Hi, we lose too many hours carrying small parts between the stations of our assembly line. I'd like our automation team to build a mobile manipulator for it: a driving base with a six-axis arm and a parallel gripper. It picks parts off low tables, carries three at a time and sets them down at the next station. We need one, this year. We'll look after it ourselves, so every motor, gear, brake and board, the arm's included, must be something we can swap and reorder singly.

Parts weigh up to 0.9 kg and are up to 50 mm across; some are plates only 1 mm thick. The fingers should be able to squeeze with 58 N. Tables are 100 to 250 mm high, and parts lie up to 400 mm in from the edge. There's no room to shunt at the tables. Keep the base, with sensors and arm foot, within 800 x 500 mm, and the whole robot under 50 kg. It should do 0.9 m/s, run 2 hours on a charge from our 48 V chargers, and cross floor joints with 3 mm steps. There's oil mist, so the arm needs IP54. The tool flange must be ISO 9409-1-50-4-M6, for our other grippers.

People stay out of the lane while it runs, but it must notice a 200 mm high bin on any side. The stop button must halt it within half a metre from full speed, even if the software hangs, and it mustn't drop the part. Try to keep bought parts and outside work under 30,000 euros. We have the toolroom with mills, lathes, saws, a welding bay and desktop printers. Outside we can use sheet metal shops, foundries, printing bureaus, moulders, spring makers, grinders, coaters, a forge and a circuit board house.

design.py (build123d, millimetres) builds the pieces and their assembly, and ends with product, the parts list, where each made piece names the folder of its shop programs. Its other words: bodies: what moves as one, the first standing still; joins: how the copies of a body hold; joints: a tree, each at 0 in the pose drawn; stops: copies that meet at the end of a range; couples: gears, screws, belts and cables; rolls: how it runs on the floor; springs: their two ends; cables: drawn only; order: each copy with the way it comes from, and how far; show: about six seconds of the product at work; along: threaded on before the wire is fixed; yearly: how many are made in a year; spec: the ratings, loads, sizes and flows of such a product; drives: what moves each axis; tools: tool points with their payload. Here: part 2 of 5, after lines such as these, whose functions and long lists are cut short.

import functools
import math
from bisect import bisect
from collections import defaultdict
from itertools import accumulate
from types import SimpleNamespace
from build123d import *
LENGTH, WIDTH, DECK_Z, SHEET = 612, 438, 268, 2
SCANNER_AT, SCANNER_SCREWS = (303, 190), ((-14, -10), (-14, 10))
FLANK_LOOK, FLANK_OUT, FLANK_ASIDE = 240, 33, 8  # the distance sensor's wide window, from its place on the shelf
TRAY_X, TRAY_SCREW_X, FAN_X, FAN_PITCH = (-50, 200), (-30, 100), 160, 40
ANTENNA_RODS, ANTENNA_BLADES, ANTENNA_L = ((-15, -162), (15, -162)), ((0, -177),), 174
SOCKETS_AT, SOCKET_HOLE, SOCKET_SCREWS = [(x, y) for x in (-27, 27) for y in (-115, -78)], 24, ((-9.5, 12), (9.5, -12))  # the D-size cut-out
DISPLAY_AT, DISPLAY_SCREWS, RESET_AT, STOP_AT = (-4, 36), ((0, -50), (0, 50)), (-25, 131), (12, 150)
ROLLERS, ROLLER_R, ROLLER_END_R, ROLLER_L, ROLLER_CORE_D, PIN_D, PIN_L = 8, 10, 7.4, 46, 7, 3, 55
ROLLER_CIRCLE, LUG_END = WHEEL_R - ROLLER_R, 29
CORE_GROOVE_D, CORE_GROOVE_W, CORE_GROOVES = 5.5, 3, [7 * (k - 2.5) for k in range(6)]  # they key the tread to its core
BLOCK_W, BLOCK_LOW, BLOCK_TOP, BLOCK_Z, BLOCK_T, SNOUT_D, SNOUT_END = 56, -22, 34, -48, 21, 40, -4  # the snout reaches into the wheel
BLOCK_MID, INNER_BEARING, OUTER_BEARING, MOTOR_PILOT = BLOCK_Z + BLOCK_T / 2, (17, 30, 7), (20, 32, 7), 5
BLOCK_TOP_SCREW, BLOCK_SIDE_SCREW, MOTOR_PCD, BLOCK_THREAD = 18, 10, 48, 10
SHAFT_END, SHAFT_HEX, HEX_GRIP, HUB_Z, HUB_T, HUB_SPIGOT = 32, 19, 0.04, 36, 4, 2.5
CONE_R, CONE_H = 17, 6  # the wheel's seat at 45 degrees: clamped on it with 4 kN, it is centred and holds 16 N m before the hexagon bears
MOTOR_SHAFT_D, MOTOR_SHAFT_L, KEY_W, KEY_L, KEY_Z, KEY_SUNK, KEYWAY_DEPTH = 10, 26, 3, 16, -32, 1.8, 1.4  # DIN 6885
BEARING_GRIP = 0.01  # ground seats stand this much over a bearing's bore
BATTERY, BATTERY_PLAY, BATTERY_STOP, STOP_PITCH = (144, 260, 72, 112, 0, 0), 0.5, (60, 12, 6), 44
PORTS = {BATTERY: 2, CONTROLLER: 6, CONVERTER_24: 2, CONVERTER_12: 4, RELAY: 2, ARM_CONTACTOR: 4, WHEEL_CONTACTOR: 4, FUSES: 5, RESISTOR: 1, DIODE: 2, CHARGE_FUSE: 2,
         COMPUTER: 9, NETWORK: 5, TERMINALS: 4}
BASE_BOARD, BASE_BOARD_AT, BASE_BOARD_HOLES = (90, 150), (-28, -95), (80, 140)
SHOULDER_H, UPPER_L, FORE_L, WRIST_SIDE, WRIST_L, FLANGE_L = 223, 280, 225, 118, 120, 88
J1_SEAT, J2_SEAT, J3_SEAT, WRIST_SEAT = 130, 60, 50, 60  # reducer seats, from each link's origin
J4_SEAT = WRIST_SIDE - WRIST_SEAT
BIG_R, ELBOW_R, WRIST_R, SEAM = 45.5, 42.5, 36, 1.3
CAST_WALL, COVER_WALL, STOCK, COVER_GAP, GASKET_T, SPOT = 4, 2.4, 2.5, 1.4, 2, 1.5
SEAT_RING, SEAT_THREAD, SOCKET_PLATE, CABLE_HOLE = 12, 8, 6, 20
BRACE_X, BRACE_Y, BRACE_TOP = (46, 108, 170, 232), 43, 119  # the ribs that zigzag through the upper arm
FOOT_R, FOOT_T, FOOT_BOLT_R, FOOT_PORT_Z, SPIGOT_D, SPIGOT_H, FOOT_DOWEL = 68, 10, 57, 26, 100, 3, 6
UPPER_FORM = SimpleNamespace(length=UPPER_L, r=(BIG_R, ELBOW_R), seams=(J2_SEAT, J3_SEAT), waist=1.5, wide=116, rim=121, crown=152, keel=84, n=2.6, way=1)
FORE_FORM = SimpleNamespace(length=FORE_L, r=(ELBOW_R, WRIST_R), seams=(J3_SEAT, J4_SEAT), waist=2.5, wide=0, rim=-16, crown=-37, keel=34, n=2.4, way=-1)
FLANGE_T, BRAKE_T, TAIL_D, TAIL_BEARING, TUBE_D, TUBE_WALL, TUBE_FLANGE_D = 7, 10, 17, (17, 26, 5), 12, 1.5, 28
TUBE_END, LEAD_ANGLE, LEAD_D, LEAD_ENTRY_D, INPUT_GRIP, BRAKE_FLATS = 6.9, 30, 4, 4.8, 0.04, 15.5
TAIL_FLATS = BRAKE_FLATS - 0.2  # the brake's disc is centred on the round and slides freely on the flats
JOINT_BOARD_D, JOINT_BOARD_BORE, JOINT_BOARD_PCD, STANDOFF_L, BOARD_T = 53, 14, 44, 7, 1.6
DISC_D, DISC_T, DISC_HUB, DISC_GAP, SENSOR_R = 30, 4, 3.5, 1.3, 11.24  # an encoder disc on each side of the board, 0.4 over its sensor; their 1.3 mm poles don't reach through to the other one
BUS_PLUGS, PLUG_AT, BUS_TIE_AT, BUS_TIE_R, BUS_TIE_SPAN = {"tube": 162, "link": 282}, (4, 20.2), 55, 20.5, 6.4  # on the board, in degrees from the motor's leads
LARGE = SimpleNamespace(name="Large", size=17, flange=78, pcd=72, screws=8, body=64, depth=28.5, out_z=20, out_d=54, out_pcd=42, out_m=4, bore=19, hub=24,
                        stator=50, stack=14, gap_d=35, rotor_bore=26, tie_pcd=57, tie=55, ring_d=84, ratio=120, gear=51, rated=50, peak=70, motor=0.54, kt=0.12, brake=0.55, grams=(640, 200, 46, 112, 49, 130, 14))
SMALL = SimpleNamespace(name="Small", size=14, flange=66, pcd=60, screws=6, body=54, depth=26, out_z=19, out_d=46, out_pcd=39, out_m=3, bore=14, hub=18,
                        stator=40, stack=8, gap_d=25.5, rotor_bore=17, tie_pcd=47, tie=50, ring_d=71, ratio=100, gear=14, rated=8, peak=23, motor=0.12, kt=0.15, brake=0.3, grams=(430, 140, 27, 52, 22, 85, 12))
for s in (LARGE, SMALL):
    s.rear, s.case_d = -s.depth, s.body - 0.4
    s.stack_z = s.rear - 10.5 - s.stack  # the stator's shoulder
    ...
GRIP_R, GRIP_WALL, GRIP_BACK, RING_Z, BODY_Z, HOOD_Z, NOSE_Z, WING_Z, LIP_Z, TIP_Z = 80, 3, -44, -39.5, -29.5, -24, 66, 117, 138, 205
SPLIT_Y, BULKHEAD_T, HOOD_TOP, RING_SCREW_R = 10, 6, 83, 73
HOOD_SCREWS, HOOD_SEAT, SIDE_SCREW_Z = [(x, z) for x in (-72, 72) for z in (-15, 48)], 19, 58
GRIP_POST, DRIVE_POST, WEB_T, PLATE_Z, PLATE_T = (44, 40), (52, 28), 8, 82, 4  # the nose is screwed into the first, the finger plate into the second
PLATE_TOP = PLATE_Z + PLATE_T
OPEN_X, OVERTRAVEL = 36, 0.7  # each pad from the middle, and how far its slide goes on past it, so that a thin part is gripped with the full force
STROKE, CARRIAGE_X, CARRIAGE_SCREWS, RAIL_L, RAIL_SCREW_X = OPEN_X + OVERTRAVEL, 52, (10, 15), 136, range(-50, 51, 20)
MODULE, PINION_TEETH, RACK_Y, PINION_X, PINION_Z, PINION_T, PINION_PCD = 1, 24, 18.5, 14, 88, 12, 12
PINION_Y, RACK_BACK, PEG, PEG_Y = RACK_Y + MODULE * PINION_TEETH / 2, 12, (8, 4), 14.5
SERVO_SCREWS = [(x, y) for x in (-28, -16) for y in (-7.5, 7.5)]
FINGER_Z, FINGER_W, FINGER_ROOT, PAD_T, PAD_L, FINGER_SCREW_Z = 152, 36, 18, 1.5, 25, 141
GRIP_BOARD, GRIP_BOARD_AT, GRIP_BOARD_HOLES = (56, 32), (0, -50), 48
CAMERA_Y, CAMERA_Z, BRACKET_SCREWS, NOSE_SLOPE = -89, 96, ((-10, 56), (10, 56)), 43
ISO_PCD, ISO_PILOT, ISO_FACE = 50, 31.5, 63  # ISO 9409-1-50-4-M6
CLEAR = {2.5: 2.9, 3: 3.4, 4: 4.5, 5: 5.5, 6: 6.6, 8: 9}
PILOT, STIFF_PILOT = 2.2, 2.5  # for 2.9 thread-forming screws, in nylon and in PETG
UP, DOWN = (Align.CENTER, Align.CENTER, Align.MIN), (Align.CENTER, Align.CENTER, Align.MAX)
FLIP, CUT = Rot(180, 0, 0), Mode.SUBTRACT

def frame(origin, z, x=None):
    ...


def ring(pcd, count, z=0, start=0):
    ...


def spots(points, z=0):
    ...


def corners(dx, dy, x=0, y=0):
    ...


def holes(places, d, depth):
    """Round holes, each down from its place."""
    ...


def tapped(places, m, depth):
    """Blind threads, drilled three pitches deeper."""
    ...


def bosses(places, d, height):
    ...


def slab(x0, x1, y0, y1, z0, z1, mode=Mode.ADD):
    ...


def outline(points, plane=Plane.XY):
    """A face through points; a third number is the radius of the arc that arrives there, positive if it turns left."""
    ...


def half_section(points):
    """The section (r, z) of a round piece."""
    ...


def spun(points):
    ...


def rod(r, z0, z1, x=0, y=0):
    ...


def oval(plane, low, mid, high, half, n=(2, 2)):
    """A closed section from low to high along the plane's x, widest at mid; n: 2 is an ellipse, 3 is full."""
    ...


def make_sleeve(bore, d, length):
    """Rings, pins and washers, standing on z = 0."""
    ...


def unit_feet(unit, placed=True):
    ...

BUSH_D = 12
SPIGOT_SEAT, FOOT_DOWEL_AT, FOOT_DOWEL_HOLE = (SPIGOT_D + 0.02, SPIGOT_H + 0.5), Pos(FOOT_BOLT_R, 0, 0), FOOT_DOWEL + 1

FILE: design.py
def roller_places(hand):
    return [p * Rot(45 * hand, 0, 0) for p in ring(2 * ROLLER_CIRCLE, ROLLERS)]


def barrel(bore, more=0, length=ROLLER_L - 1):
    sag = ROLLER_R - ROLLER_END_R
    return [(bore / 2, -length / 2), (ROLLER_END_R + more, -length / 2), (ROLLER_END_R + more, length / 2, (length ** 2 / 4 + sag ** 2) / (2 * sag)), (bore / 2, length / 2)]


def make_wheel_body(hand):
    """Two cheeks on a waisted drum, with a pair of lugs for each roller; the outer cheek is domed."""
    pocket = SNOUT_D / 2 + 1.5
    drum = [(0, CONE_H), (CONE_R - CONE_H, CONE_H), (CONE_R, 0), (pocket - 2, 0), (pocket, -2), (pocket, -24), (41, -24), (41, -21.5), (33, -19), (27, -6), (27, 6), (33, 19), (43, 22), (43, 24), (23, HUB_Z, 60), (0, HUB_Z)]
    lug = [(-14, -4.5), (0, -4.5), (3.4, -2.9, 4.5), (3.4, 2.9), (0, 4.5, 4.5), (-14, 4.5)]
    with BuildPart() as wheel:
        revolve(half_section(drum), Axis.Z)
        for place in roller_places(hand):
            for k in (-1, 1):
                extrude(place * outline(lug, Plane.XY.offset(k * (ROLLER_L / 2 + LUG_END) / 2)), amount=(LUG_END - ROLLER_L / 2) / 2, both=True)
        with Locations(*roller_places(hand)):
            add(spun(barrel(0, 0.9, ROLLER_L + 0.6)), mode=CUT)
        holes([p * Pos(0, 0, -LUG_END) * FLIP for p in roller_places(hand)], PIN_D, LUG_END)
        holes([p * FLIP for p in roller_places(hand)], PIN_D + 0.1, PIN_L / 2)
        with BuildSketch():
            RegularPolygon((SHAFT_HEX - HEX_GRIP) / 2, 6, major_radius=False)
        extrude(amount=HUB_Z, mode=CUT)
    return wheel.part


CORE_RIBS = [(d / 2, z + k * CORE_GROOVE_W / 2) for z in CORE_GROOVES for d, k in ((ROLLER_CORE_D, -1), (CORE_GROOVE_D, -1), (CORE_GROOVE_D, 1), (ROLLER_CORE_D, 1))]
ROLLER_CORE = [(PIN_D / 2 + 0.05, -ROLLER_L / 2), (ROLLER_CORE_D / 2, -ROLLER_L / 2), *CORE_RIBS, (ROLLER_CORE_D / 2, ROLLER_L / 2), (PIN_D / 2 + 0.05, ROLLER_L / 2)]
ROLLER_PIN = [(0, 0), (PIN_D / 2 + 0.045, 0), (PIN_D / 2 + 0.045, 3.5), (PIN_D / 2, 4), (PIN_D / 2, PIN_L - 0.4), (PIN_D / 2 - 0.3, PIN_L), (0, PIN_L)]  # the knurl bites into the reamed lug
HUB_CAP = [(3.3, -HUB_SPIGOT), (8.8, -HUB_SPIGOT), (9.3, 0.5 - HUB_SPIGOT), (9.3, 0), (22.5, 0), (22.5, HUB_T - 1.5), (21, HUB_T), (16, HUB_T),
           (14, HUB_T - 2), (3.3, HUB_T - 2)]  # its spigot stays 1.5 short of the shaft, so the screw clamps the wheel on the shaft's cone


def make_turned(section):
    with BuildPart() as piece:
        revolve(half_section(section), Axis.Z)
    return piece.part


def make_roller_tread():
    return make_turned(barrel(ROLLER_CORE_D) + CORE_RIBS[::-1])


def make_gear_motor():
    """z = 0 is the gearhead's face."""
    pilot, high, bore = INNER_BEARING[1] / 2 - 0.02, MOTOR_PILOT, MOTOR_SHAFT_D / 2 + 0.05
    with BuildPart() as motor:
        with BuildSketch():
            RectangleRounded(42, 42, 3)
        extrude(amount=-7)
        revolve(half_section([(0, -106), (17, -106), (17, -94), (20, -94), (20, -42), (20.9, -42), (20.9, 0), (pilot, 0), (pilot, high), (12.6, high), (12.6, 0), (0, 0)]), Axis.Z)
        holes([Pos()], 2 * bore, 12)
        holes(ring(MOTOR_PCD, 4, 0, 45), 3, 7)
    return motor.part


KEY_AT = frame((MOTOR_SHAFT_D / 2 - KEY_SUNK, 0, KEY_Z - BLOCK_Z), (1, 0, 0), (0, 0, 1))


def make_gear_motor_shaft():
    with BuildPart() as shaft:
        add(rod(MOTOR_SHAFT_D / 2, -11.9, MOTOR_SHAFT_L))
        with BuildSketch(Plane(KEY_AT)):
            SlotOverall(KEY_L, KEY_W)
        extrude(amount=KEY_W, mode=CUT)
    return shaft.part


# ================================================================ bought units of the chassis
def make_unit(unit, fins=0, feet=True):
    """A cased unit with threads in its bottom, fins on its top and sockets or terminal rows in its +y end"""
    (length, width, height), ports = unit[:3], PORTS[unit]
    with BuildPart() as case:
        Box(length, width, height, align=UP)
        fillet(case.edges().filter_by(Axis.Y), 2.5)
        if fins:
            with Locations((0, 0, height)), GridLocations((length - 10) / fins, 0, fins, 1):
                Box((length - 10) / fins - 2.5, width, 6, align=DOWN, mode=CUT)
        with Locations((0, width / 2, height * 0.4)), GridLocations((length - 6) / ports, 0, ports, 1):
            Box(min(14, length / ports - 5), 8, 10, mode=CUT)
        if feet:
            holes([p * FLIP for p in spots(unit_feet(unit, False))], 4, 7)
    return case.part


def make_battery():
    """With a pull handle on its left end"""
    end = -BATTERY[1] / 2
    with BuildPart() as pack:
        add(make_unit(BATTERY, feet=False))
        with BuildSketch(Plane.XY.offset(0.6 * BATTERY[2])):
            with Locations((0, end)):
                RectangleRounded(106, 72, 14)
                RectangleRounded(90, 56, 6, mode=CUT)
        extrude(amount=7, both=True)
    return pack.part


def make_fan():
    with BuildPart() as fan:
        with BuildSketch():
            RectangleRounded(50, 50, 4)
            Circle(23.5, mode=CUT)
            Circle(11)
            with PolarLocations(17, 7):
                Rectangle(15, 5, rotation=20)
        extrude(amount=10)
        holes(spots(corners(FAN_PITCH, FAN_PITCH), 10), 3, 10)
    return fan.part


def make_light_strip():
    with BuildPart() as strip:
        Box(300, 10, 1.5, align=UP)
        with GridLocations(33, 0, 9, 1):
            Box(5, 5, 3, align=UP)
    return strip.part


def make_scanner():
    with BuildPart() as scanner:
        revolve(half_section([(0, 0), (25, 0), (25, 12), (23, 13), (22, 33), (23.5, 34), (23.5, 38), (21, 40), (0, 40)]), Axis.Z)
        holes([p * FLIP for p in spots(SCANNER_SCREWS)], 3, 6)
    return scanner.part


def make_distance_sensor():
    """The wide window stands just outside the guard and looks from along the flank to 120 degrees out, into the wedge that both scanners miss; the narrow one looks along x."""
    flank = Rot(0, 0, FLANK_LOOK) * frame((FLANK_OUT, FLANK_ASIDE, 17), (1, 0, 0), (0, 1, 0))
    left, right = (tuple((flank * Pos(k * 7.5, 0, 0)).position)[:2] for k in (-1, 1))
    with BuildPart() as sensor:
        slab(-20, 4, -15, 15, 0, 6)
        extrude(outline([left, right, (16, -4), (16, 16), (4, 16), (4, -2)], Plane.XY.offset(6)), amount=22)
        slab(-33, -19, -24, 15, 0, 30)  # its electronics
        holes([frame((16, 6, 17), (1, 0, 0))], 9, 2)
        with Locations(flank):
            Cylinder(5, 1, align=UP)
        holes([p * FLIP for p in spots(SCANNER_SCREWS)], 3, 5.5)
    return sensor.part


def make_antenna(blade):
    """Screwed onto its socket; the knuckle is set 4 degrees toward upright."""
    knuckle = Pos(0, 0, 30) * Rot(0, -4, 0)
    rows = [(0, 11, 11), (16, 27, 10), (45, 28, 9), (ANTENNA_L - 30, 15, 8)] if blade else [(0, 12, 12), (60, 12.5, 12.5), (ANTENNA_L - 30, 11, 11)]
    with BuildPart() as antenna:
        revolve(half_section([(0, 0), (6.5, 0), (6.5, 9), (5.2, 9.5), (5.2, 11), (6.5, 11.5), (6.5, 24), (4.5, 25), (4.5, 32), (0, 32)]), Axis.Z)
        add(Solid.make_loft([knuckle * Wire.make_ellipse(w / 2 + 0.01, t / 2, Plane.XY.offset(z)) for z, w, t in rows], ruled=True))
        holes([FLIP], 6, 7)
    return antenna.part


def make_panel_part(thread, below, *head):
    """A switch or socket: its head (r, z) on the panel, its thread through it, its contacts below."""
    return make_turned([(0, -below), (thread / 2 - 1, -below), (thread / 2 - 1, -10), (thread / 2, -10), (thread / 2, 0), *head, (0, head[-1][1])])


def make_main_switch():
    with BuildPart() as switch:
        add(make_panel_part(22, 45, (16, 0), (16, 1.5), (14, 2.5)))
        slab(-2.5, 2.5, -12, 12, 2.5, 7)
    return switch.part


def make_panel_socket():
    with BuildPart() as socket:
        with BuildSketch():
            RectangleRounded(26, 31, 3.5)
        extrude(amount=2)
        add(rod(SOCKET_HOLE / 2 - 0.2, -24, 2))
        add(rod(10.8, 2, 4))
        holes([Pos(0, 0, 4)], 18, 8)
        holes(spots(SOCKET_SCREWS, 2), 3.2, 2)
    return socket.part


def make_display():
    with BuildPart() as display:
        Box(44, 110, 8, align=DOWN)
        Box(35, 83, SHEET, align=UP)
        holes(spots(DISPLAY_SCREWS), 3, 6)
    return display.part


def make_board(size, mounts, d=3.2):
    with BuildPart() as board:
        with BuildSketch():
            RectangleRounded(*size, 2)
        extrude(amount=BOARD_T)
        holes(spots(mounts, BOARD_T), d, BOARD_T)
    return board.part


def make_base_board():
    return make_board(BASE_BOARD, corners(*BASE_BOARD_HOLES))


# ================================================================ joint cores
def out_dowel(s, z):
    return ring(s.out_pcd, 1, z, 180 / s.screws)


def make_reducer_housing(s):
    """Body and lengths are those of the stock hollow unit; flange and bolt circles are ordered narrower, to fit the barrels"""
    top, pilot = s.out_z - 3, s.stator / 2
    with BuildPart() as housing:
        revolve(half_section([(s.hub / 2 + 0.05, s.rear), (pilot - 2, s.rear), (pilot - 2, s.rear - 1.5), (pilot, s.rear - 1.5), (pilot, s.rear), (s.body / 2 - 0.5, s.rear),
                              (s.body / 2, s.rear + 0.5), (s.body / 2, 0), (s.flange / 2, 0), (s.flange / 2, FLANGE_T), (s.body / 2 - 1, FLANGE_T), (s.body / 2 - 1, top),
                              (s.out_d / 2 + 0.05, top), (s.out_d / 2 + 0.05, 2), (s.hub / 2 + 0.05, 2)]), Axis.Z)
        holes(ring(s.pcd, s.screws, FLANGE_T, 180 / s.screws), CLEAR[3], FLANGE_T)
        holes([p * FLIP for p in ring(s.tie_pcd, 3, s.rear)], 3, 11)
    return housing.part


def make_reducer_output(s):
    """Its bore is as wide as the input's hub: an anvil backs the hub through it while the rotor shaft is pressed on, and the bearings take none of the force."""
    with BuildPart() as output:
        revolve(half_section([(s.hub / 2, 2.05), (s.out_d / 2, 2.05), (s.out_d / 2, s.out_z - 0.5), (s.out_d / 2 - 0.5, s.out_z), (TUBE_FLANGE_D / 2 + 0.03, s.out_z),
                              (TUBE_FLANGE_D / 2 + 0.03, s.out_z - 2), (s.hub / 2, s.out_z - 2)]), Axis.Z)
        holes(ring(s.out_pcd, s.screws, s.out_z), s.out_m, 8)
        holes(out_dowel(s, s.out_z), 3, 5)
    return output.part


def make_reducer_input(s):
    return make_turned([(s.bore / 2, s.rear - 6.5), (s.hub / 2, s.rear - 6.5), (s.hub / 2, 1.9), (s.bore / 2, 1.9)])


def make_stator(s):
    r, bore = s.stator / 2, s.gap_d / 2
    with BuildPart() as stator:
        revolve(half_section([(bore, 0), (bore + 1.3, 0), (bore + 2, -3.8), (r - 2.6, -3.8), (r - 1.9, 0), (r, 0), (r, s.stack), (r - 1.9, s.stack), (r - 2.6, s.stack + 3.8),
                              (bore + 2, s.stack + 3.8), (bore + 1.3, s.stack), (bore, s.stack)]), Axis.Z)
        with PolarLocations(bore, 12):
            Box(2, 1.2, s.stack, align=UP, mode=CUT)
    return stator.part


def make_rotor(s):
    return make_sleeve(s.rotor_bore + 0.04, s.gap_d - 1, s.stack + 4)


def motor_case_section(s):
    r, bore, seat = s.case_d / 2, s.stator / 2 + 0.025, TAIL_BEARING[1] / 2
    return [(seat + 0.4, s.case_z), (r - 0.4, s.case_z), (r, s.case_z + 0.4), (r, s.rear - 0.4), (r - 0.4, s.rear), (bore + 0.4, s.rear), (bore, s.rear - 0.4), (bore, s.stack_z),
            (bore - 1.2, s.stack_z), (bore - 1.2, s.stack_z - 6), (seat - 1.5, s.stack_z - 6), (seat - 1.5, s.case_z + TAIL_BEARING[2]), (seat, s.case_z + TAIL_BEARING[2]), (seat, s.case_z + 0.4)]


def lead_hole(s):
    return Rot(0, 0, LEAD_ANGLE) * frame((s.case_d / 2, 0, s.stack_z - 3.5), (1, 0, 0))


def lead_way(s, z):
    return ring(s.tie_pcd, 1, z, LEAD_ANGLE)[0] * FLIP


def make_motor_case(s):
    with BuildPart() as case:
        revolve(half_section(motor_case_section(s)), Axis.Z)
        holes(ring(s.tie_pcd, 3, s.rear), CLEAR[3], s.rear - s.case_z)
        holes([lead_hole(s)], LEAD_ENTRY_D, 10)
        holes([lead_way(s, s.case_z)], LEAD_D, 9)
    return case.part


def rotor_shaft_section(s):
    top, end, tail, grip = s.rear - 0.5, s.board_z + DISC_GAP, (TAIL_D + BEARING_GRIP) / 2, (s.hub - INPUT_GRIP) / 2
    seat = max(s.rotor_bore / 2, tail)
    step = [(tail, s.stack_z - 2), (seat - 0.5, s.stack_z - 2), (seat, s.stack_z - 1.5)] if seat > tail else []
    return [(6.5, end), (tail - 0.4, end), (tail, end + 0.4), *step, (seat, top - 8), (s.hub / 2 + 2.5, top - 8), (s.hub / 2 + 2.5, top), (s.hub / 2 + 0.3, top),
            (grip, top - 0.3), (grip, top - 6), (6.5, top - 6)]


def make_rotor_shaft(s):
    """Two flats behind the bearing drive the brake's disc, which only slides on."""
    with BuildPart() as shaft:
        revolve(half_section(rotor_shaft_section(s)), Axis.Z)
        for k in (-1, 1):
            slab(k * TAIL_FLATS / 2, k * TAIL_D, -TAIL_D, TAIL_D, s.board_z, s.case_z - 0.5, CUT)
    return shaft.part


def make_brake_body(s):
    with BuildPart() as body:
        revolve(half_section([(11.5, s.brake_z), (s.case_d / 2, s.brake_z), (s.case_d / 2, s.case_z), (11.5, s.case_z), (11.5, s.case_z - 2), (18, s.case_z - 2),
                              (18, s.case_z - 5), (11.5, s.case_z - 5)]), Axis.Z)
        holes(ring(s.tie_pcd, 3, s.case_z), CLEAR[3], BRAKE_T)
        holes([lead_way(s, s.brake_z)], LEAD_D, BRAKE_T)
        holes([p * FLIP for p in ring(JOINT_BOARD_PCD, 3, s.brake_z, 60)], 3, 5)
    return body.part


def make_brake_disc(s):
    with BuildPart() as disc:
        revolve(half_section([(0, s.brake_z + 1), (11, s.brake_z + 1), (11, s.case_z - 4.9), (17.5, s.case_z - 4.9), (17.5, s.case_z - 2.1), (11, s.case_z - 2.1), (11, s.case_z - 1), (0, s.case_z - 1)]), Axis.Z)
        with BuildSketch(Plane.XY.offset(s.brake_z)):
            Circle(TAIL_D / 2 + 0.02)
            Rectangle(BRAKE_FLATS, 2 * TAIL_D, mode=Mode.INTERSECT)
        extrude(amount=BRAKE_T, mode=CUT)
    return disc.part


def hub_screw(r):
    return frame((r, 0, DISC_T - 1.5), (1, 0, 0))


def make_encoder_disc(bore):
    """The magnetic tracks are on its face at z = 0; a set screw in its steel hub holds it."""
    hub = bore / 2 + DISC_HUB
    with BuildPart() as disc:
        revolve(half_section([(bore / 2, 0), (DISC_D / 2, 0), (DISC_D / 2, 1.2), (hub, 1.2), (hub, DISC_T), (bore / 2, DISC_T)]), Axis.Z)
        holes([hub_screw(hub)], 2, DISC_HUB + 1)
    return disc.part


TUBE_FLANGE = [(TUBE_D / 2 + 0.03, -8), (7.6, -8), (8, -7.6), (8, -2), (TUBE_FLANGE_D / 2, -2), (TUBE_FLANGE_D / 2, -0.1), (TUBE_D / 2 + 0.5, -0.1), (TUBE_D / 2 + 0.03, -0.6)]


def make_cable_tube(s):
    return make_sleeve(TUBE_D - 2 * TUBE_WALL, TUBE_D, s.tube_l)


TUBE_BORE = TUBE_D - 2 * TUBE_WALL
EDGE_BUSH = [(3.75, -4), (TUBE_BORE / 2 - 0.03, -4), (TUBE_BORE / 2 - 0.03, 0), (5.5, 0), (5.5, 0.6), (4.3, 0.6), (3.75, 0)]  # the twisting wires never touch the tube's edge


def make_tube_bearing():
    """A slit clip bearing in the joint board: it carries the far end of the cable tube, clear of the rotor shaft."""
    bore, seat = TUBE_D / 2 + 0.05, JOINT_BOARD_BORE / 2
    with BuildPart() as bearing:
        revolve(half_section([(bore + 0.4, -0.8), (seat, -0.8), (seat + 0.4, 0), (seat, 0), (seat, BOARD_T), (seat + 0.6, BOARD_T), (seat + 0.6, BOARD_T + 0.6), (bore, BOARD_T + 0.6), (bore, -0.4)]), Axis.Z)
        slab(-9, 0, -1.3, 1.3, -1, 3, CUT)
    return bearing.part


WEAR_T, SEAL_T = 0.5, 1.2


def make_wear_ring(s):
    """A face seal in each seam: it lies loose round the reducer's flange, and the foam ring presses it on the next link's skirt."""
    return make_sleeve(s.flange + 0.4, s.ring_d, WEAR_T)


def make_seal_ring(s):
    """Closed-cell foam, drawn free; in the seam it is squeezed by a third."""
    return make_sleeve(s.flange + 0.4, s.ring_d, SEAL_T)


BUS_TIE = Rot(0, 0, BUS_TIE_AT) * Pos(BUS_TIE_R, 0, 0)


def make_bus_tie():
    """Through two holes in the board: it holds the bus, so that the joint's twist stays in the tube and off the plug."""
    inner = (BUS_TIE_SPAN - 1, BOARD_T + 3.9)
    with BuildPart() as tie:
        with BuildSketch(Plane.XZ):
            with Locations((0, inner[1] / 2)):
                RectangleRounded(inner[0] + 2, inner[1] + 2, 1.4)
                RectangleRounded(*inner, 0.4, mode=CUT)
        extrude(amount=1.25, both=True)
        slab(-2, 2, -2.2, 2.2, inner[1] + 0.5, inner[1] + 3.5)
    return tie.part


PLUG_PEGS = ((-1.32, -2.5), (-1.32, 2.5))


def bus_plug(name):
    """A six-pole plug that lies along the board's rim; its wires leave toward +x."""
    return Rot(0, 0, BUS_PLUGS[name] - 90) * Pos(*PLUG_AT)


def make_joint_board():
    with BuildPart() as board:
        Cylinder(JOINT_BOARD_D / 2, BOARD_T, align=UP)
        holes([Pos(0, 0, BOARD_T)], JOINT_BOARD_BORE, BOARD_T)
        holes(ring(JOINT_BOARD_PCD, 3, BOARD_T, LEAD_ANGLE - 60), 3.2, BOARD_T)
        holes([BUS_TIE * p for p in ring(BUS_TIE_SPAN, 2, BOARD_T)], 2.8, BOARD_T)
        holes([bus_plug(name) * p for name in BUS_PLUGS for p in spots(PLUG_PEGS, BOARD_T)], 1.7, BOARD_T)
    return board.part


# ================================================================ the arm's skin
@functools.cache
def elbow_body(r, z_end, x_end, corner, full, wall=0):
    """A smooth elbow of radius r from z_end on the z axis round to x_end on the x axis; corner and full."""
    hub, steps, half, rows = r + 14, 14, r - wall, []
    straight = lambda end: [hub + (end - hub) * k / math.ceil((end - hub) / 9) for k in range(1, math.ceil((end - hub) / 9) + 1)]
    for z in straight(z_end)[::-1]:
        rows.append(oval(Plane((hub, 0, z), (-1, 0, 0), (0, 0, -1)), hub - half, hub, hub + half, half))
    for k in range(steps + 1):
        a = math.pi / 2 * k / steps
        c, s = abs(math.cos(a)), math.sin(a)
        reach = lambda side, power: side / (c ** power + s ** power) ** (1 / power)
        n = 2 + (full - 2) * math.sin(2 * a) ** 4
        rows.append(oval(Plane((hub, 0, hub), (-c, 0, -s), (s, 0, -c)), reach(hub - half, 6), reach(hub, 10), reach(hub + half, corner), half, (2, n)))
    for x in straight(x_end):
        rows.append(oval(Plane((x, 0, hub), (0, 0, -1), (1, 0, 0)), hub - half, hub, hub + half, half))
    return Solid.make_loft(rows)


def link_outline(form, scale, z, wall):
    """The outline of a long link at height z: round at both joints, with a slight waist."""
    r0, r1 = ((r + 0.5 - wall) * scale for r in form.r)
    lean = math.asin((r0 - r1) / form.length)
    a, b = Vector(r0 * math.sin(lean), r0 * math.cos(lean), z), Vector(form.length + r1 * math.sin(lean), r1 * math.cos(lean), z)
    flip = lambda p: Vector(p.X, -p.Y, p.Z)
    side, way = [a, (a + b) / 2 - Vector(0, form.waist * scale), b], (b - a).normalized()
    return Wire([Edge.make_three_point_arc(flip(a), (-r0, 0, z), a), Edge.make_spline(side, [way, way]),
                 Edge.make_three_point_arc(b, (form.length + r1, 0, z), flip(b)), Edge.make_spline([flip(p) for p in side[::-1]], [-flip(way), -flip(way)])])


def link_half(form, x):
    """Half the width of a long link at x."""
    t = 1 - abs(2 * x / form.length - 1)
    return form.r[0] + (form.r[1] - form.r[0]) * x / form.length + 0.5 - form.waist * t * t * (3 - 2 * t)


def link_beam(form, wall=0):
    rows = []
    for degrees in (-87, *range(-80, 81, 10)):
        c, s = math.cos(math.radians(degrees)), abs(math.sin(math.radians(degrees)))
        k = (c ** form.n + s ** form.n) ** (-1 / form.n)
        high = form.crown - form.wide - form.way * wall if degrees > 0 else form.keel - form.wide + form.way * wall
        rows.append(link_outline(form, c * k, form.wide + high * s * k, wall))
    return Solid.make_loft(rows)


@functools.cache
def link_body(upper, wall=0):
    """The beam with a barrel at each joint; outside, each barrel flares into the beam."""
    form = UPPER_FORM if upper else FORE_FORM
    with BuildPart() as body:
        add(link_beam(form, wall))
        for r, seam, x, inward in zip(form.r, form.seams, (0, form.length), (1, -1)):
            start, end = seam - form.way * STOCK, form.wide - form.way * 3
            if wall:
                add(rod(r - wall, start, end, x))
                continue
            heights = [start + (end - start) * k / 15 for k in range(16)]
            flare = lambda z: 11 * (1 - math.exp(-(max(0, form.way * (z - form.keel) + 12) / 18) ** 2.5))
            add(Solid.make_loft([oval(Plane((x, 0, z), (inward, 0, 0), (0, 0, 1)), -r, 0, r + flare(z), r) for z in heights]))
    return body.part


WRIST2_BACK = -64


@functools.cache
def wrist2_body(wall=0):
    neck = [(WRIST_SEAT + STOCK, 36, 36), (52, 36, 36), (44, 36, 36.5), (36, 35.8, 38), (28, 35.4, 41), (20, 35, 45), (12, 34.2, 48), (4, 33, 49)]  # x, half width, reach to the rear
    with BuildPart() as body:
        add(rod(WRIST_R - wall, WRIST2_BACK + wall, WRIST_SEAT + STOCK))
        fillet(body.edges().sort_by(Axis.Z)[0], 12 - wall)
        add(Solid.make_loft([oval(Plane((x, 0, 0), (0, 0, -1), (1, 0, 0)), wall - min(reach, 39), 0, reach - wall, half - wall) for x, half, reach in neck]))
        if not wall:  # the neck blends into the barrel
            on_barrel = lambda e: all(abs(math.hypot((e @ t).X, (e @ t).Y) - WRIST_R) < 0.01 for t in (0.1, 0.3, 0.5, 0.9))
            fillet([e for e in body.edges().filter_by(GeomType.BSPLINE) if on_barrel(e)], 10)
    return body.part


def window(points):
    """What a cover takes of a link, drawn in the link's plane of symmetry."""
    return Solid.extrude(outline(points, Plane.XZ.offset(-60)), (0, -120, 0))


def barrel_flutes(skin, r, z0, z1, depth=0.9):
    """Four grooves that follow the back of a wrist or the shoulder and run out to points."""
    grooves = []
    for y in (r * math.sin(math.radians(a)) for a in (-27, -9, 9, 27)):
        rows = []
        for k in range(13):
            p, outward = skin.find_intersection_points(Axis((-2 * r, y, z0 + (z1 - z0) * k / 12), (1, 0, 0)))[0]
            sunk = (depth + 0.3) * (1 - abs(k / 6 - 1) ** 4) - 0.3
            rows.append(Wire.make_circle(FLUTE_R, Plane(p + outward * (FLUTE_R - sunk), outward, Vector(0, 1, 0).cross(outward))))
        grooves.append(Solid.make_loft(rows))
    return grooves


def link_flutes(form, r=14, depth=1.1):
    """Five shallow lenses that follow the crown and run out to points; the outer two are shorter."""
    def crown(x, share):
        along = min(max(x, 0), form.length)
        half = link_half(form, along)
        return Vector(x, share * half, form.wide + (form.crown - form.wide) * (1 - math.hypot(share, (x - along) / half) ** form.n) ** (1 / form.n))

    grooves = []
    for share, beyond in ((-0.62, -30), (-0.32, 16), (0, 20), (0.32, 16), (0.62, -30)):
        rows = []
        for k in range(17):
            x, sunk = (form.length + 2 * beyond) * k / 16 - beyond, (depth + 0.15) * (1 - abs(k / 8 - 1) ** 4) - 0.15
            outward = Vector(form.way, 0, 0).cross(crown(x, share + 0.01) - crown(x, share)).normalized()
            rows.append(Wire.make_circle(r, Plane(crown(x, share) + outward * (r - sunk), outward, (1, 0, 0))))
        grooves.append(Solid.make_loft(rows))
    return grooves


FLUTE_R, RIM_X, WRIST_RIM_X, WRIST2_CAP = 4.5, -4, -7, -50
ALONG_X = lambda x: frame((x, 0, 0), (1, 0, 0), (0, 0, -1))
BACK = lambda x, y, z: frame((x, y, z), (-1, 0, 0), (0, 0, 1))

# Each casting: its skin; the seats of its own cores and the socket for the output that carries it (place, core size, barrel radius); its cover's window, screws and flutes.
# mouths: where each screw's well opens to the side (degrees round the screw, height over the rim); slotted: the screws whose holes are long.
SHOULDER = SimpleNamespace(
    skin=lambda wall: elbow_body(BIG_R, J1_SEAT + STOCK, J2_SEAT + STOCK, 4.6, 2.3, wall), seats=[(Pos(0, 0, J1_SEAT), LARGE, BIG_R), (ALONG_X(J2_SEAT), LARGE, BIG_R)], sockets=[],
    window=lambda g: window([(-70, -70), (RIM_X - g, -70), (RIM_X - g, 40), (RIM_X - 12, 52 - g, 12 - g), (-70, 52 - g)]),
    posts=[BACK(RIM_X, 0, -37.5), BACK(RIM_X, -38, 24), BACK(RIM_X, 38, 24)], m=3, boss=12, flutes=lambda: barrel_flutes(SHOULDER.skin(0), BIG_R, -6, 48),
    mouths=[(180, 7), (-90, 14), (90, 14)], slotted=[])
UPPER_ARM = SimpleNamespace(
    skin=lambda wall: link_body(True, wall), seats=[(Pos(UPPER_L, 0, J3_SEAT) * FLIP, LARGE, ELBOW_R)], sockets=[(Pos(0, 0, J2_SEAT), LARGE, BIG_R)],
    window=lambda g: window([(-70, UPPER_FORM.rim + g), (350, UPPER_FORM.rim + g), (350, 170), (-70, 170)]),
    posts=spots([(-39, 0), (UPPER_L + 37, 0), (24, -38), (24, 38), (158, -36), (158, 36)], UPPER_FORM.rim), m=3, boss=12, flutes=lambda: link_flutes(UPPER_FORM),
    mouths=[], slotted=[0, 1])
FOREARM = SimpleNamespace(
    skin=lambda wall: link_body(False, wall), seats=[(Pos(FORE_L, 0, J4_SEAT), SMALL, WRIST_R)], sockets=[(Pos(0, 0, J3_SEAT) * FLIP, LARGE, ELBOW_R)],
    window=lambda g: window([(-70, FORE_FORM.rim - g), (-70, -60), (290, -60), (290, FORE_FORM.rim - g)]),
    posts=[p * FLIP for p in spots([(20, -33), (20, 33), (FORE_L - 36, -28), (FORE_L - 36, 28)], FORE_FORM.rim)], m=3, boss=12, flutes=lambda: link_flutes(FORE_FORM),
    mouths=[], slotted=[])
WRIST_SOCKET = frame((WRIST_SEAT, 0, 0), (-1, 0, 0), (0, 0, 1))
WRIST_1 = SimpleNamespace(
    skin=lambda wall: elbow_body(WRIST_R, WRIST_SEAT + STOCK, WRIST_SEAT + STOCK, 7, 2.8, wall), seats=[(Pos(0, 0, WRIST_SEAT), SMALL, WRIST_R)], sockets=[(WRIST_SOCKET, SMALL, WRIST_R)],
    window=lambda g: window([(-60, -60), (20 - g, -60), (20 - g, -35), (12, -27 - g, 8 - g), (WRIST_RIM_X + 8, -27 - g), (WRIST_RIM_X - g, -19, -8 - g), (WRIST_RIM_X - g, 23),
                             (WRIST_RIM_X - 8, 31 - g, 8 - g), (-60, 31 - g)]),
    posts=[BACK(WRIST_RIM_X, y, -2) for y in (-30.5, 30.5)], m=2.5, boss=10, flutes=lambda: barrel_flutes(WRIST_1.skin(0), WRIST_R, -27, 27),
    mouths=[(-90, 9), (90, 9)], slotted=[])
WRIST_2 = SimpleNamespace(
    skin=wrist2_body, seats=[(Pos(0, 0, WRIST_SEAT), SMALL, WRIST_R)], sockets=[(WRIST_SOCKET, SMALL, WRIST_R)],
    window=lambda g: window([(-60, -80), (60, -80), (60, WRIST2_CAP - g), (WRIST_RIM_X + 10, WRIST2_CAP - g), (WRIST_RIM_X + 2 - g, WRIST2_CAP + 8, -8 - g), (WRIST_RIM_X + 2 - g, 15),
                             (WRIST_RIM_X - 6, 23 - g, 8 - g), (-60, 23 - g)]),
    posts=[p * FLIP for p in spots([(17, -25), (17, 25)], WRIST2_CAP)], m=2.5, boss=10, flutes=lambda: barrel_flutes(WRIST_2.skin(0), WRIST_R, -51, 10),
    mouths=[], slotted=[])


def boss_d(link):
    return 2 * link.m + 2 if link.m > 2.5 else 6.2


def cored_room(link):
    """What the sand core leaves hollow."""
    with BuildPart() as room:
        add(link.skin(CAST_WALL))
        for place, s, r in link.seats:
            bore = s.body / 2 - STOCK
            add(place * spun([(0, 9), (r, 9), (r, bore - r - SEAT_RING + 3), (bore + 3, -SEAT_RING), (0, -SEAT_RING)]), mode=CUT)
            add(place * rod(bore, -SEAT_RING - 1, 12))
        for place, s, r in link.sockets:
            bore, floor, back = s.flange / 2 + 0.6 - STOCK, s.out_z - 2 - STOCK, s.out_z + SOCKET_PLATE + SPOT
            add(place * spun([(0, -9), (r - 1, -9), (r - 1, back + CAST_WALL + 2), (r - CAST_WALL - 3, back), (0, back)]), mode=CUT)
            add(place * spun([(0, -12), (bore, -12), (bore, floor - 3), (bore - 3, floor, 3), (CABLE_HOLE / 2, floor), (CABLE_HOLE / 2, back + 1), (0, back + 1)]))
        for place in link.posts:
            add(place * spun([(0, -link.boss - 3), (boss_d(link) / 2 - 2, -link.boss - 3), (boss_d(link) / 2, -link.boss), (boss_d(link) / 2, 1), (0, 1)]), mode=CUT)
        if link is UPPER_ARM:  # ribs brace the channel under its long cover against twisting; their roots are waxed round in the core box
            knots = [Vector(x, BRACE_Y * (-1) ** k) for k, x in enumerate(BRACE_X)]
            with BuildSketch(Plane.XY.offset(BRACE_TOP)):
                for a, b in zip(knots, knots[1:]):
                    SlotCenterPoint((a + b) / 2, b, CAST_WALL)
            extrude(amount=UPPER_FORM.keel - BRACE_TOP, mode=CUT)
    return room.part


def seat_screws(s, z=0):
    return ring(s.pcd, s.screws, z, 180 / s.screws)


def make_casting(link):
    with BuildPart() as casting:
        add(link.skin(0))
        add(cored_room(link), mode=CUT)
        add(link.window(0), mode=CUT)
        for place, s, r in link.seats:
            holes([place * FLIP], 2 * r + 4, STOCK + 1)
            holes([place], s.body + 0.04, SEAT_RING + 1)
            add(place * spun([(0, 0), (0, -0.5), (s.body / 2 + 0.02, -0.5), (s.body / 2 + 0.52, 0)]), mode=CUT)
            tapped([place * p for p in seat_screws(s)], 3, SEAT_THREAD)
        for place, s, r in link.sockets:
            back = s.out_z + SOCKET_PLATE
            holes([place * Pos(0, 0, SEAM)], 2 * r + 4, SEAM + STOCK + 1)
            holes([place * Pos(0, 0, s.out_z - 2)], s.flange + 1.2, s.out_z)
            holes([place * Pos(0, 0, s.out_z)], s.out_d + 0.04, 3)
            holes([place * Pos(0, 0, back) * FLIP], spot_d(s), SPOT + 1)
            holes([place * p for p in ring(s.out_pcd, s.screws, back)], CLEAR[s.out_m], SOCKET_PLATE)
            holes([place * p for p in out_dowel(s, back)], 3.02, SOCKET_PLATE)
        holes([p * Pos(0, 0, 1) for p in link.posts], boss_d(link) + 0.4, SPOT + 1)
        tapped([p * Pos(0, 0, -SPOT) for p in link.posts], link.m, link.m + 4)
    return casting.part


def spot_d(s):
    return s.out_pcd + 2 * s.out_m + 1


COVER_SEAT = 3  # the screw heads bear this far above the rim
COVER_SLOT = 0.8  # the end holes of the longest cover are this much longer than wide, for the print's shrinkage


def make_cover(link):
    with BuildPart() as room:
        add(link.skin(COVER_WALL))
        holes([p * Pos(0, 0, 40) for p in link.posts], boss_d(link) + 1.4, 41)
    with BuildPart() as cover:
        add(link.skin(0))
        add(link.window(COVER_GAP), mode=Mode.INTERSECT)
        add(room.part, mode=CUT)
        bosses([p * Pos(0, 0, -SPOT) for p in link.posts], boss_d(link) - 0.4, SPOT + COVER_GAP + 0.5)
        holes([p * Pos(0, 0, 40) for p in link.posts], CLEAR[link.m], 42)
        holes([p * Pos(0, 0, COVER_SEAT + 40) for p in link.posts], 2 * link.m, 40)
        for place in (link.posts[k] for k in link.slotted):
            for d, z in ((CLEAR[link.m], -SPOT), (2 * link.m, COVER_SEAT)):
                with BuildSketch(Plane(place).offset(z)):
                    SlotCenterToCenter(COVER_SLOT, d)
                extrude(amount=40, mode=CUT)
        for place, (turn, z) in zip(link.posts, link.mouths):  # the well's outer wall ends 1 thick, not in a feather edge
            with Locations(place * Rot(0, 0, turn) * Pos(0, 0, z)):
                Box(4 * link.m, 2 * link.m, 40, align=(Align.MIN, Align.CENTER, Align.MIN), mode=CUT)
        for groove in link.flutes():
            add(groove, mode=CUT)
    return cover.part


def make_gasket(link):
    """A bead of silicone foam, laid on the casting's milled rim and drawn free; the cover, seated on its bosses, squeezes it from 2 to 1.4."""
    with BuildPart() as gasket:
        add(link.skin(0))
        add(link.window(0), mode=Mode.INTERSECT)
        add(link.window(GASKET_T), mode=CUT)
        add(link.skin(COVER_WALL), mode=CUT)
        holes([p * Pos(0, 0, GASKET_T + 1) for p in link.posts], boss_d(link) + 0.4, GASKET_T + 2)
    return gasket.part


FOOT_H = SHOULDER_H - J1_SEAT  # the first reducer's seat
FOOT_FACE = FOOT_H - LARGE.out_z
FOOT_SECTION = [(47, -SPIGOT_H), (SPIGOT_D / 2 - 0.5, -SPIGOT_H), (SPIGOT_D / 2 - 0.02, 0.5 - SPIGOT_H), (SPIGOT_D / 2 - 0.02, 0), (FOOT_R, 0), (FOOT_R, FOOT_T), (60, FOOT_T), (BIG_R, 66, -116), (BIG_R, FOOT_H - SEAM), (LARGE.flange / 2 + 1.1, FOOT_H - SEAM), (LARGE.flange / 2 + 0.6, FOOT_H - SEAM - 0.5),
                (LARGE.flange / 2 + 0.6, FOOT_FACE + 2), (LARGE.out_d / 2 + 0.02, FOOT_FACE + 2), (LARGE.out_d / 2 + 0.02, FOOT_FACE), (CABLE_HOLE / 2, FOOT_FACE),
                (CABLE_HOLE / 2, FOOT_FACE - SOCKET_PLATE), (41, FOOT_FACE - SOCKET_PLATE), (41, 52), (47, 14)]
FOOT_PORT, FOOT_POCKET_D = frame((60, 0, FOOT_PORT_Z), (1, 0, 0)), 16
PORT_SLEEVE = [(2.9, -16), (BUSH_D / 2 - 0.5, -16), (BUSH_D / 2 + 0.2, -14), (BUSH_D / 2 + 0.2, -3), (2.9, -3)]  # it grips the bus


def make_foot():
    """A spigot centres it on the arm plate, and a dowel sets its angle and takes the first joint's torque."""
    with BuildPart() as foot:
        revolve(half_section(FOOT_SECTION), Axis.Z)
        holes(ring(2 * FOOT_BOLT_R, 4, FOOT_H, 45), FOOT_POCKET_D, FOOT_H - FOOT_T)
        holes(ring(2 * FOOT_BOLT_R, 4, FOOT_T, 45), CLEAR[8], FOOT_T)
        holes(ring(LARGE.out_pcd, LARGE.screws, FOOT_FACE), CLEAR[LARGE.out_m], SOCKET_PLATE)
        holes([FLIP * p * FLIP for p in out_dowel(LARGE, -FOOT_FACE)], 3.02, SOCKET_PLATE)
        holes([FOOT_PORT], BUSH_D, 20)
        holes([FOOT_DOWEL_AT * FLIP], FOOT_DOWEL + 0.02, FOOT_DOWEL_HOLE)
    return foot.part


TOOL_Z, TOOL_SEAT = FLANGE_L - WRIST_SEAT, SMALL.out_z + SOCKET_PLATE - 1
TOOL_FLANGE = [(SMALL.flange / 2 + 0.6, SEAM), (WRIST_R, SEAM), (WRIST_R, SMALL.out_z + 1), (ISO_FACE / 2, SMALL.out_z + 3), (ISO_FACE / 2, TOOL_Z - 0.5), (ISO_FACE / 2 - 0.5, TOOL_Z),
               (ISO_PILOT / 2 + 0.01, TOOL_Z), (ISO_PILOT / 2 + 0.01, TOOL_Z - 4), (CABLE_HOLE / 2, TOOL_Z - 4), (CABLE_HOLE / 2, SMALL.out_z), (SMALL.out_d / 2 + 0.02, SMALL.out_z),
               (SMALL.out_d / 2 + 0.02, SMALL.out_z - 2), (SMALL.flange / 2 + 0.6, SMALL.out_z - 2)]


def make_tool_flange():  # ISO 9409-1-50-4-M6
    with BuildPart() as flange:
        revolve(half_section(TOOL_FLANGE), Axis.Z)
        holes(ring(SMALL.out_pcd, SMALL.screws, TOOL_Z), CLEAR[3], TOOL_Z)
        holes(ring(SMALL.out_pcd, SMALL.screws, TOOL_Z), 6, TOOL_Z - TOOL_SEAT)
        holes(out_dowel(SMALL, TOOL_Z), 3.02, TOOL_Z)
        holes(ring(ISO_PCD, 4, TOOL_Z, 45), 6, TOOL_Z)
        holes(ring(ISO_PCD, 1, TOOL_Z, 270), 6, 6)
    return flange.part


# ================================================================ gripper
GRIP_POSTS, DRIVE_POSTS = (corners(2 * x, 2 * y) for x, y in (GRIP_POST, DRIVE_POST))
DRIVE_DOWELS, DRIVE_DOWEL, DRIVE_DOWEL_L, DRIVE_DOWEL_HOLE = [tuple((Vector(GRIP_POST) + Vector(DRIVE_POST)) * k / 2)[:2] for k in (-1, 1)], 3, 8, 5
DOWEL_SLOT = (DRIVE_DOWEL + 1, DRIVE_DOWEL + 0.2)  # the first dowel stands in a reamed hole; the second only sets the angle, in a slot that points at the first
RING_SCREWS = ring(2 * RING_SCREW_R, 4, 0, 45)
SIDE_SCREWS_AT = [frame(Vector(k * GRIP_POST[0], GRIP_POST[1], 0).normalized() * (GRIP_R - 1) + Vector(0, 0, SIDE_SCREW_Z), (k * GRIP_POST[0], GRIP_POST[1], 0)) for k in (-1, 1)]
POST_D, BRIDGE_Y, BRIDGE_R = 12, (2.5, 7.5), GRIP_R + 3.6
CORD_NOTCH, CORD_NOTCH_Z, CAMERA_NOTCH, CAMERA_NOTCH_X = (6.5, 12), 23, 7, -32  # both open to a seam, so the cables are laid in with their plugs on
NOSE_LUGS = [frame(Vector(k * GRIP_POST[0], -GRIP_POST[1], 0).normalized() * GRIP_R + Vector(0, 0, SIDE_SCREW_Z), (k * GRIP_POST[0], -GRIP_POST[1], 0), (0, 0, -1)) for k in (-1, 1)]
NOSE_LUG_IN = GRIP_WALL + 0.4
POST_GAP = GRIP_R - 1 - math.hypot(*GRIP_POST) - POST_D / 2 + 1
GRIP_BOARD_MOUNTS = [(-GRIP_BOARD_HOLES / 2, 0), (GRIP_BOARD_HOLES / 2, 0)]
UPWARD = lambda x, y, z: frame((x, y, z), (0, 1, 0), (1, 0, 0))


def make_back_ring():
    with BuildPart() as back:
        revolve(half_section([(WRIST_R + 1.5, GRIP_BACK), (GRIP_R + 0.5, GRIP_BACK), (GRIP_R + 1.5, GRIP_BACK + 1), (GRIP_R + 1.5, RING_Z), (WRIST_R + 1.5, RING_Z)]), Axis.Z)
        holes([Pos(0, 0, RING_Z) * p for p in RING_SCREWS], CLEAR[3], 5)
        for k in (-1, 1):  # bridges over the light ring
            slab(k * (GRIP_R - 1), k * BRIDGE_R, *BRIDGE_Y, GRIP_BACK, RING_Z)
            slab(k * (GRIP_R + 0.7), k * BRIDGE_R, *BRIDGE_Y, RING_Z, BODY_Z + 1)
    return back.part


def make_light_ring():
    with BuildPart() as light:
        revolve(half_section([(GRIP_R - 2, RING_Z), (GRIP_R + 0.5, RING_Z), (GRIP_R + 0.5, BODY_Z), (GRIP_R - 2, BODY_Z)]), Axis.Z)
        bosses([Pos(0, 0, RING_Z) * p for p in RING_SCREWS], 12, BODY_Z - RING_Z)
        holes([Pos(0, 0, BODY_Z) * p for p in RING_SCREWS], CLEAR[3], BODY_Z - RING_Z)
        holes([p for a in (24, 156) for p in ring(2 * GRIP_R + 1, 1, BODY_Z, a)], 1.2, BODY_Z - RING_Z)  # seams
    return light.part


def make_gripper_body():
    """The lower half shell with the collar, the bulkhead for the tool flange and the posts of the finger plate."""
    inner = GRIP_R - GRIP_WALL
    with BuildPart() as body:
        revolve(half_section([(inner, BODY_Z), (GRIP_R, BODY_Z), (GRIP_R, NOSE_Z), (inner, NOSE_Z), (inner, BULKHEAD_T), (CABLE_HOLE / 2, BULKHEAD_T), (CABLE_HOLE / 2, -3),
                              (ISO_PILOT / 2 - 0.1, -3), (ISO_PILOT / 2 - 0.1, 0), (inner, 0)]), Axis.Z)
        with BuildSketch(Plane.XY.offset(HOOD_Z)):
            Circle(GRIP_R + 1)
            Circle(inner - 0.4, mode=CUT)
            split(bisect_by=Plane.XZ.offset(-SPLIT_Y), keep=Keep.BOTTOM)
        extrude(amount=NOSE_Z - HOOD_Z, mode=CUT)
        bosses([Pos(0, 0, BODY_Z) * p for p in RING_SCREWS], 10, HOOD_Z - BODY_Z)
        bosses([Pos(0, 0, BODY_Z) * p for p in ring(2 * RING_SCREW_R - 2, 4, 0, 45)], 8, 12)
        bosses(spots(GRIP_POSTS, BULKHEAD_T), POST_D, PLATE_Z - BULKHEAD_T)
        with BuildSketch(Plane.XY.offset(BULKHEAD_T)):
            for a, b in zip(GRIP_POSTS, DRIVE_POSTS):
                SlotCenterPoint((Vector(a) + Vector(b)) / 2, b, WEB_T)
        extrude(amount=PLATE_Z - BULKHEAD_T)
        holes(spots(DRIVE_DOWELS[:1], PLATE_Z), DRIVE_DOWEL + 0.02, DRIVE_DOWEL_HOLE)
        with BuildSketch(Plane(frame((*DRIVE_DOWELS[1], PLATE_Z), (0, 0, 1), DRIVE_DOWELS[1]))):
            SlotOverall(*DOWEL_SLOT)
        extrude(amount=-DRIVE_DOWEL_HOLE, mode=CUT)
        bosses([Pos(*GRIP_BOARD_AT) * p for p in spots(GRIP_BOARD_MOUNTS, BULKHEAD_T)], 7, 6)
        for x, z in HOOD_SCREWS:
            slab(x - math.copysign(6, x), x + math.copysign(6, x), 0, SPLIT_Y, z - 6, z + 6)
        slab(-17, 17, -GRIP_R, -GRIP_R + 8, 46, NOSE_Z)  # the camera bracket's pad
        holes(ring(ISO_PCD, 4, BULKHEAD_T, 45), CLEAR[6], BULKHEAD_T)
        holes(ring(ISO_PCD, 1, BULKHEAD_T, 270), 6.2, BULKHEAD_T)
        holes(spots([(-54, 0), (54, 0), (0, 54)], BULKHEAD_T), 18, BULKHEAD_T)
        holes([Pos(0, 0, BODY_Z) * p * FLIP for p in RING_SCREWS], PILOT, 10)
        holes([Pos(*GRIP_BOARD_AT) * p for p in spots(GRIP_BOARD_MOUNTS, BULKHEAD_T + 6)], PILOT, 9)
        with BuildSketch(Plane.YZ.offset(-GRIP_R - 1)):
            with Locations((SPLIT_Y, CORD_NOTCH_Z)):
                RectangleRounded(2 * CORD_NOTCH[0], CORD_NOTCH[1], 3)
        extrude(amount=GRIP_WALL + 2, mode=CUT)
        with BuildSketch(Plane.XZ.offset(GRIP_R)):
            with Locations((CAMERA_NOTCH_X, NOSE_Z)):
                SlotOverall(2 * CAMERA_NOTCH, CAMERA_NOTCH, rotation=90)
        extrude(amount=-14, mode=CUT)
        holes([p * Pos(0, 0, 1) for p in NOSE_LUGS], CLEAR[3], GRIP_WALL + 2)
        for place in SIDE_SCREWS_AT:
            holes([place], POST_D + 2, POST_GAP)
        holes(insert_places(), 4, 6)
    return body.part


def insert_places():
    return (spots(GRIP_POSTS + DRIVE_POSTS, PLATE_Z) + [UPWARD(x, SPLIT_Y, z) for x, z in HOOD_SCREWS] + [UPWARD(x, -GRIP_R, z) * FLIP for x, z in BRACKET_SCREWS]
            + [p * Pos(0, 0, -POST_GAP) for p in SIDE_SCREWS_AT])


def hood_ridge(plane):
    half = [(50, 60), (45, 69), (38, 72), (35, 77), (27, 79.5), (24, HOOD_TOP)]
    return outline(half + [(-x, y) for x, y in half[::-1]], plane)


def make_gripper_hood():
    start = HOOD_Z + 0.2
    with BuildPart() as hood:
        add(rod(GRIP_R, start, NOSE_Z))
        extrude(hood_ridge(Plane.XY.offset(start)), amount=NOSE_Z - start)
        slab(-24, 24, HOOD_TOP - 1, HOOD_TOP + 1.2, -17, 57)  # the name plate, with a flap down each side and two knuckles behind
        for k in (-1, 1):
            extrude(outline([(k * 24, HOOD_TOP + 1.2), (k * 27.6, 80.5), (k * 33.6, 78.6), (k * 33, 76), (k * 24, 78)], Plane.XY.offset(20)), amount=37, both=True)
            slab(k * 4, k * 14, HOOD_TOP - 1, HOOD_TOP + 2, start, -18.5)
        add(rod(GRIP_R - GRIP_WALL, start, NOSE_Z), mode=CUT)
        split(bisect_by=Plane.XZ.offset(-SPLIT_Y), keep=Keep.BOTTOM)
        for x, z in HOOD_SCREWS:
            k = math.copysign(1, x)
            extrude(outline([(k * 65, SPLIT_Y), (k * 78, SPLIT_Y), (k * 73.5, 28), (k * 65, 44)], Plane.XY.offset(z)), amount=6.5, both=True)
            holes([UPWARD(x, 60, z)], 7, 60 - HOOD_SEAT)
            slab(x, x + 10 * k, HOOD_SEAT, 60, z - 3.5, z + 3.5, CUT)
            holes([UPWARD(x, HOOD_SEAT, z)], CLEAR[3], HOOD_SEAT)
        bosses([p * Pos(0, 0, -POST_GAP) for p in SIDE_SCREWS_AT], 10, POST_GAP - 1)
        holes([p * Pos(0, 0, 6) for p in SIDE_SCREWS_AT], 10, 6)
        holes(SIDE_SCREWS_AT, CLEAR[3], POST_GAP)
    return hood.part


def nose_body(wall=0):
    rows = [(NOSE_Z, GRIP_R, GRIP_R, 2), (83, 78, 65, 2.4), (100, 76, 49, 2.9), (WING_Z - wall, 74, 32 + wall, 3.6)]  # z, half width, half height, fullness
    return Solid.make_loft([oval(Plane.XY.offset(z), wall - x, 0, x - wall, y - 1.35 * wall if z > NOSE_Z else y - wall, (n, n)) for z, x, y, n in rows])


NOSE_FACE = frame((0, HOOD_TOP + 1, NOSE_Z + 2), (0, math.cos(math.radians(NOSE_SLOPE)), math.sin(math.radians(NOSE_SLOPE))), (-1, 0, 0))  # its y runs down the slope
BUTTON_AT, NOSE_SEAT, WELL_RIM_D = NOSE_FACE * Pos(0, 20, 0), PLATE_TOP + 4, 16
LUG_PLANE = Plane((0, 0, 0), (0, 0, 1), (0, -1, 0))  # its x points outward, its y along the tool's axis


def nose_inserts():
    return raised(NOSE_LUGS, -NOSE_LUG_IN)


def make_gripper_nose():
    run = math.tan(math.radians(NOSE_SLOPE))
    with BuildPart() as nose:
        add(nose_body())
        slab(-42, 42, -33, 33, WING_Z - 5, LIP_Z)
        for half, top in ((34, HOOD_TOP - 6), (25, HOOD_TOP - 2), (16, HOOD_TOP + 1)):  # the ridge runs down the slope in three steps
            foot = NOSE_Z + 2 + (top - 32) / run
            extrude(outline([(50, NOSE_Z), (top - 1, NOSE_Z), (top, NOSE_Z + 2), (32, foot), (25, foot - 12)], Plane.YZ), amount=half, both=True)
        with BuildPart(mode=Mode.PRIVATE) as room:
            add(nose_body(GRIP_WALL))
            holes(spots(GRIP_POSTS, WING_Z), WELL_RIM_D, WING_Z - PLATE_TOP)
        with BuildPart(mode=Mode.PRIVATE) as rims:  # round the screws' wells
            bosses(spots(GRIP_POSTS, PLATE_TOP), WELL_RIM_D, WING_Z - PLATE_TOP - 2)
            add(nose_body(-1.8), mode=Mode.INTERSECT)
        add(rims.part)
        add(room.part, mode=CUT)
        for place in NOSE_LUGS:  # inside the body's wall
            extrude(place * outline([(-NOSE_LUG_IN, -6), (-NOSE_LUG_IN, 11), (-NOSE_LUG_IN - 7, 20), (-NOSE_LUG_IN - 7, -6)], LUG_PLANE), amount=4.5, both=True)
        holes(nose_inserts(), 4, 6)
        slab(-GRIP_R, GRIP_R, -21, 21, PLATE_TOP + 14.5, LIP_Z, CUT)  # the carriers' channel
        holes(spots(GRIP_POSTS, WING_Z), WELL_RIM_D - 4, WING_Z - NOSE_SEAT)
        holes(spots(GRIP_POSTS, NOSE_SEAT), CLEAR[3], 5)
        with BuildSketch(Plane(NOSE_FACE * Pos(0, 46, -1))):  # a pocket with a raised rim
            RectangleRounded(27, 29, 8.5)
        extrude(amount=4)
        with BuildSketch(Plane(NOSE_FACE * Pos(0, 46, 3))):
            RectangleRounded(22, 24, 6)
        extrude(amount=-7, mode=CUT)
        holes([BUTTON_AT], 7.2, 12)
    return nose.part


def make_red_button():
    with BuildPart() as button:
        Box(11, 11, 4, align=UP)
        chamfer(button.edges().group_by(Axis.Z)[-1], 1)
        Cylinder(3.5, 9, align=DOWN)
    return button.part


SERVOS = [Rot(0, 0, a) * Pos(PINION_X, PINION_Y, 0) for a in (0, 180)]


def make_finger_plate():
    with BuildPart() as plate:
        with BuildSketch() as sketch:
            quarter = [(70, 10), (48, 45), (20, 50)]
            half = quarter + [(-x, y) for x, y in quarter[::-1]]
            add(outline(half + [(-x, -y) for x, y in half]))
            fillet(sketch.vertices(), 5)
            with Locations(*[(k * (CARRIAGE_X - STROKE / 2), k * PEG_Y) for k in (-1, 1)]):
                SlotOverall(STROKE + PEG[0], PEG[1] + 0.8, mode=CUT)  # its ends stop the carrier's peg
        extrude(amount=PLATE_T)
        top = Pos(0, 0, PLATE_T)
        holes(spots(GRIP_POSTS + DRIVE_POSTS, PLATE_T), CLEAR[3], PLATE_T)
        holes(spots(DRIVE_DOWELS, PLATE_T), DRIVE_DOWEL, PLATE_T)
        holes([top * s for s in SERVOS], 18, PLATE_T)
        holes([top * s * p for s in SERVOS for p in spots(SERVO_SCREWS)], CLEAR[2.5], PLATE_T)
        holes(spots([(x, 0) for x in RAIL_SCREW_X], PLATE_T), 3, PLATE_T)
    return plate.part


def make_finger_rail():
    with BuildPart() as rail:
        Box(RAIL_L, 9, 6.5, align=UP)
        for k in (-1, 1):
            slab(-RAIL_L, RAIL_L, k * 3.7, k * 5, 3.6, 5.2, CUT)
        holes(spots([(x, 0) for x in RAIL_SCREW_X], 6.5), 6, 3.5)
        holes(spots([(x, 0) for x in RAIL_SCREW_X], 6.5), 3.5, 6.5)
    return rail.part


def make_carriage():
    with BuildPart() as carriage:
        slab(-14.5, 14.5, -10, 10, 2, 10)
        slab(-15, 15, -4.53, 4.53, 2, 6.55, CUT)
        for k in (-1, 1):
            slab(-14.5, 14.5, k * 3.74, k * 5, 3.63, 5.17)
        holes(spots(corners(*CARRIAGE_SCREWS), 10), 3, 3)
    return carriage.part


def make_servo():
    with BuildPart() as servo:
        slab(-32.5, 12.5, -12.4, 12.4, -35, 0)
        fillet(servo.edges().filter_by(Axis.Z), 2)
        holes([Pos()], 6.1, 8)
        holes(spots(SERVO_SCREWS), 2.5, 6)
    return servo.part


def make_servo_horn():
    top = PINION_Z - PLATE_Z
    with BuildPart() as horn:
        revolve(half_section([(0, -7.9), (3, -7.9), (3, 0.5), (8.5, 0.5), (8.5, top), (2.5, top), (2.5, top + 2), (0, top + 2)]), Axis.Z)
        holes(ring(PINION_PCD, 4, top), 2.5, 4.5)
    return horn.part


BACKLASH, PRESSURE = 0.15, math.radians(20)


def make_pinion():
    pitch = MODULE * PINION_TEETH / 2
    base, tip, root = pitch * math.cos(PRESSURE), pitch + MODULE, pitch - 1.25 * MODULE
    involute = lambda r: math.tan(a := math.acos(base / r)) - a
    flank = lambda r: (math.pi * MODULE / 2 - BACKLASH) / (2 * pitch) + involute(pitch) - involute(max(r, base))
    polar = lambda r, a: Vector(r * math.cos(a), r * math.sin(a))
    edges, step = [], 2 * math.pi / PINION_TEETH
    for k in range(PINION_TEETH):
        a = k * step
        rise, fall = ([polar(r, a + side * flank(r)) for r in (root, base, pitch, tip)] for side in (-1, 1))
        edges += [Edge.make_line(*rise[:2]), Edge.make_three_point_arc(*rise[1:]), Edge.make_line(rise[3], fall[3]), Edge.make_three_point_arc(*fall[:0:-1]),
                  Edge.make_line(fall[1], fall[0]), Edge.make_line(fall[0], polar(root, a + step - flank(root)))]
    with BuildPart() as pinion:
        extrude(Face(Wire(edges)), amount=PINION_T)
        holes([Pos(0, 0, PINION_T)], 5.2, PINION_T)
        holes(ring(PINION_PCD, 4, PINION_T), CLEAR[2.5], PINION_T)
    return pinion.part


JAW_X, TENON, CARRIER_Z = OPEN_X + PAD_T, (12, 28, 22), PLATE_TOP + 10
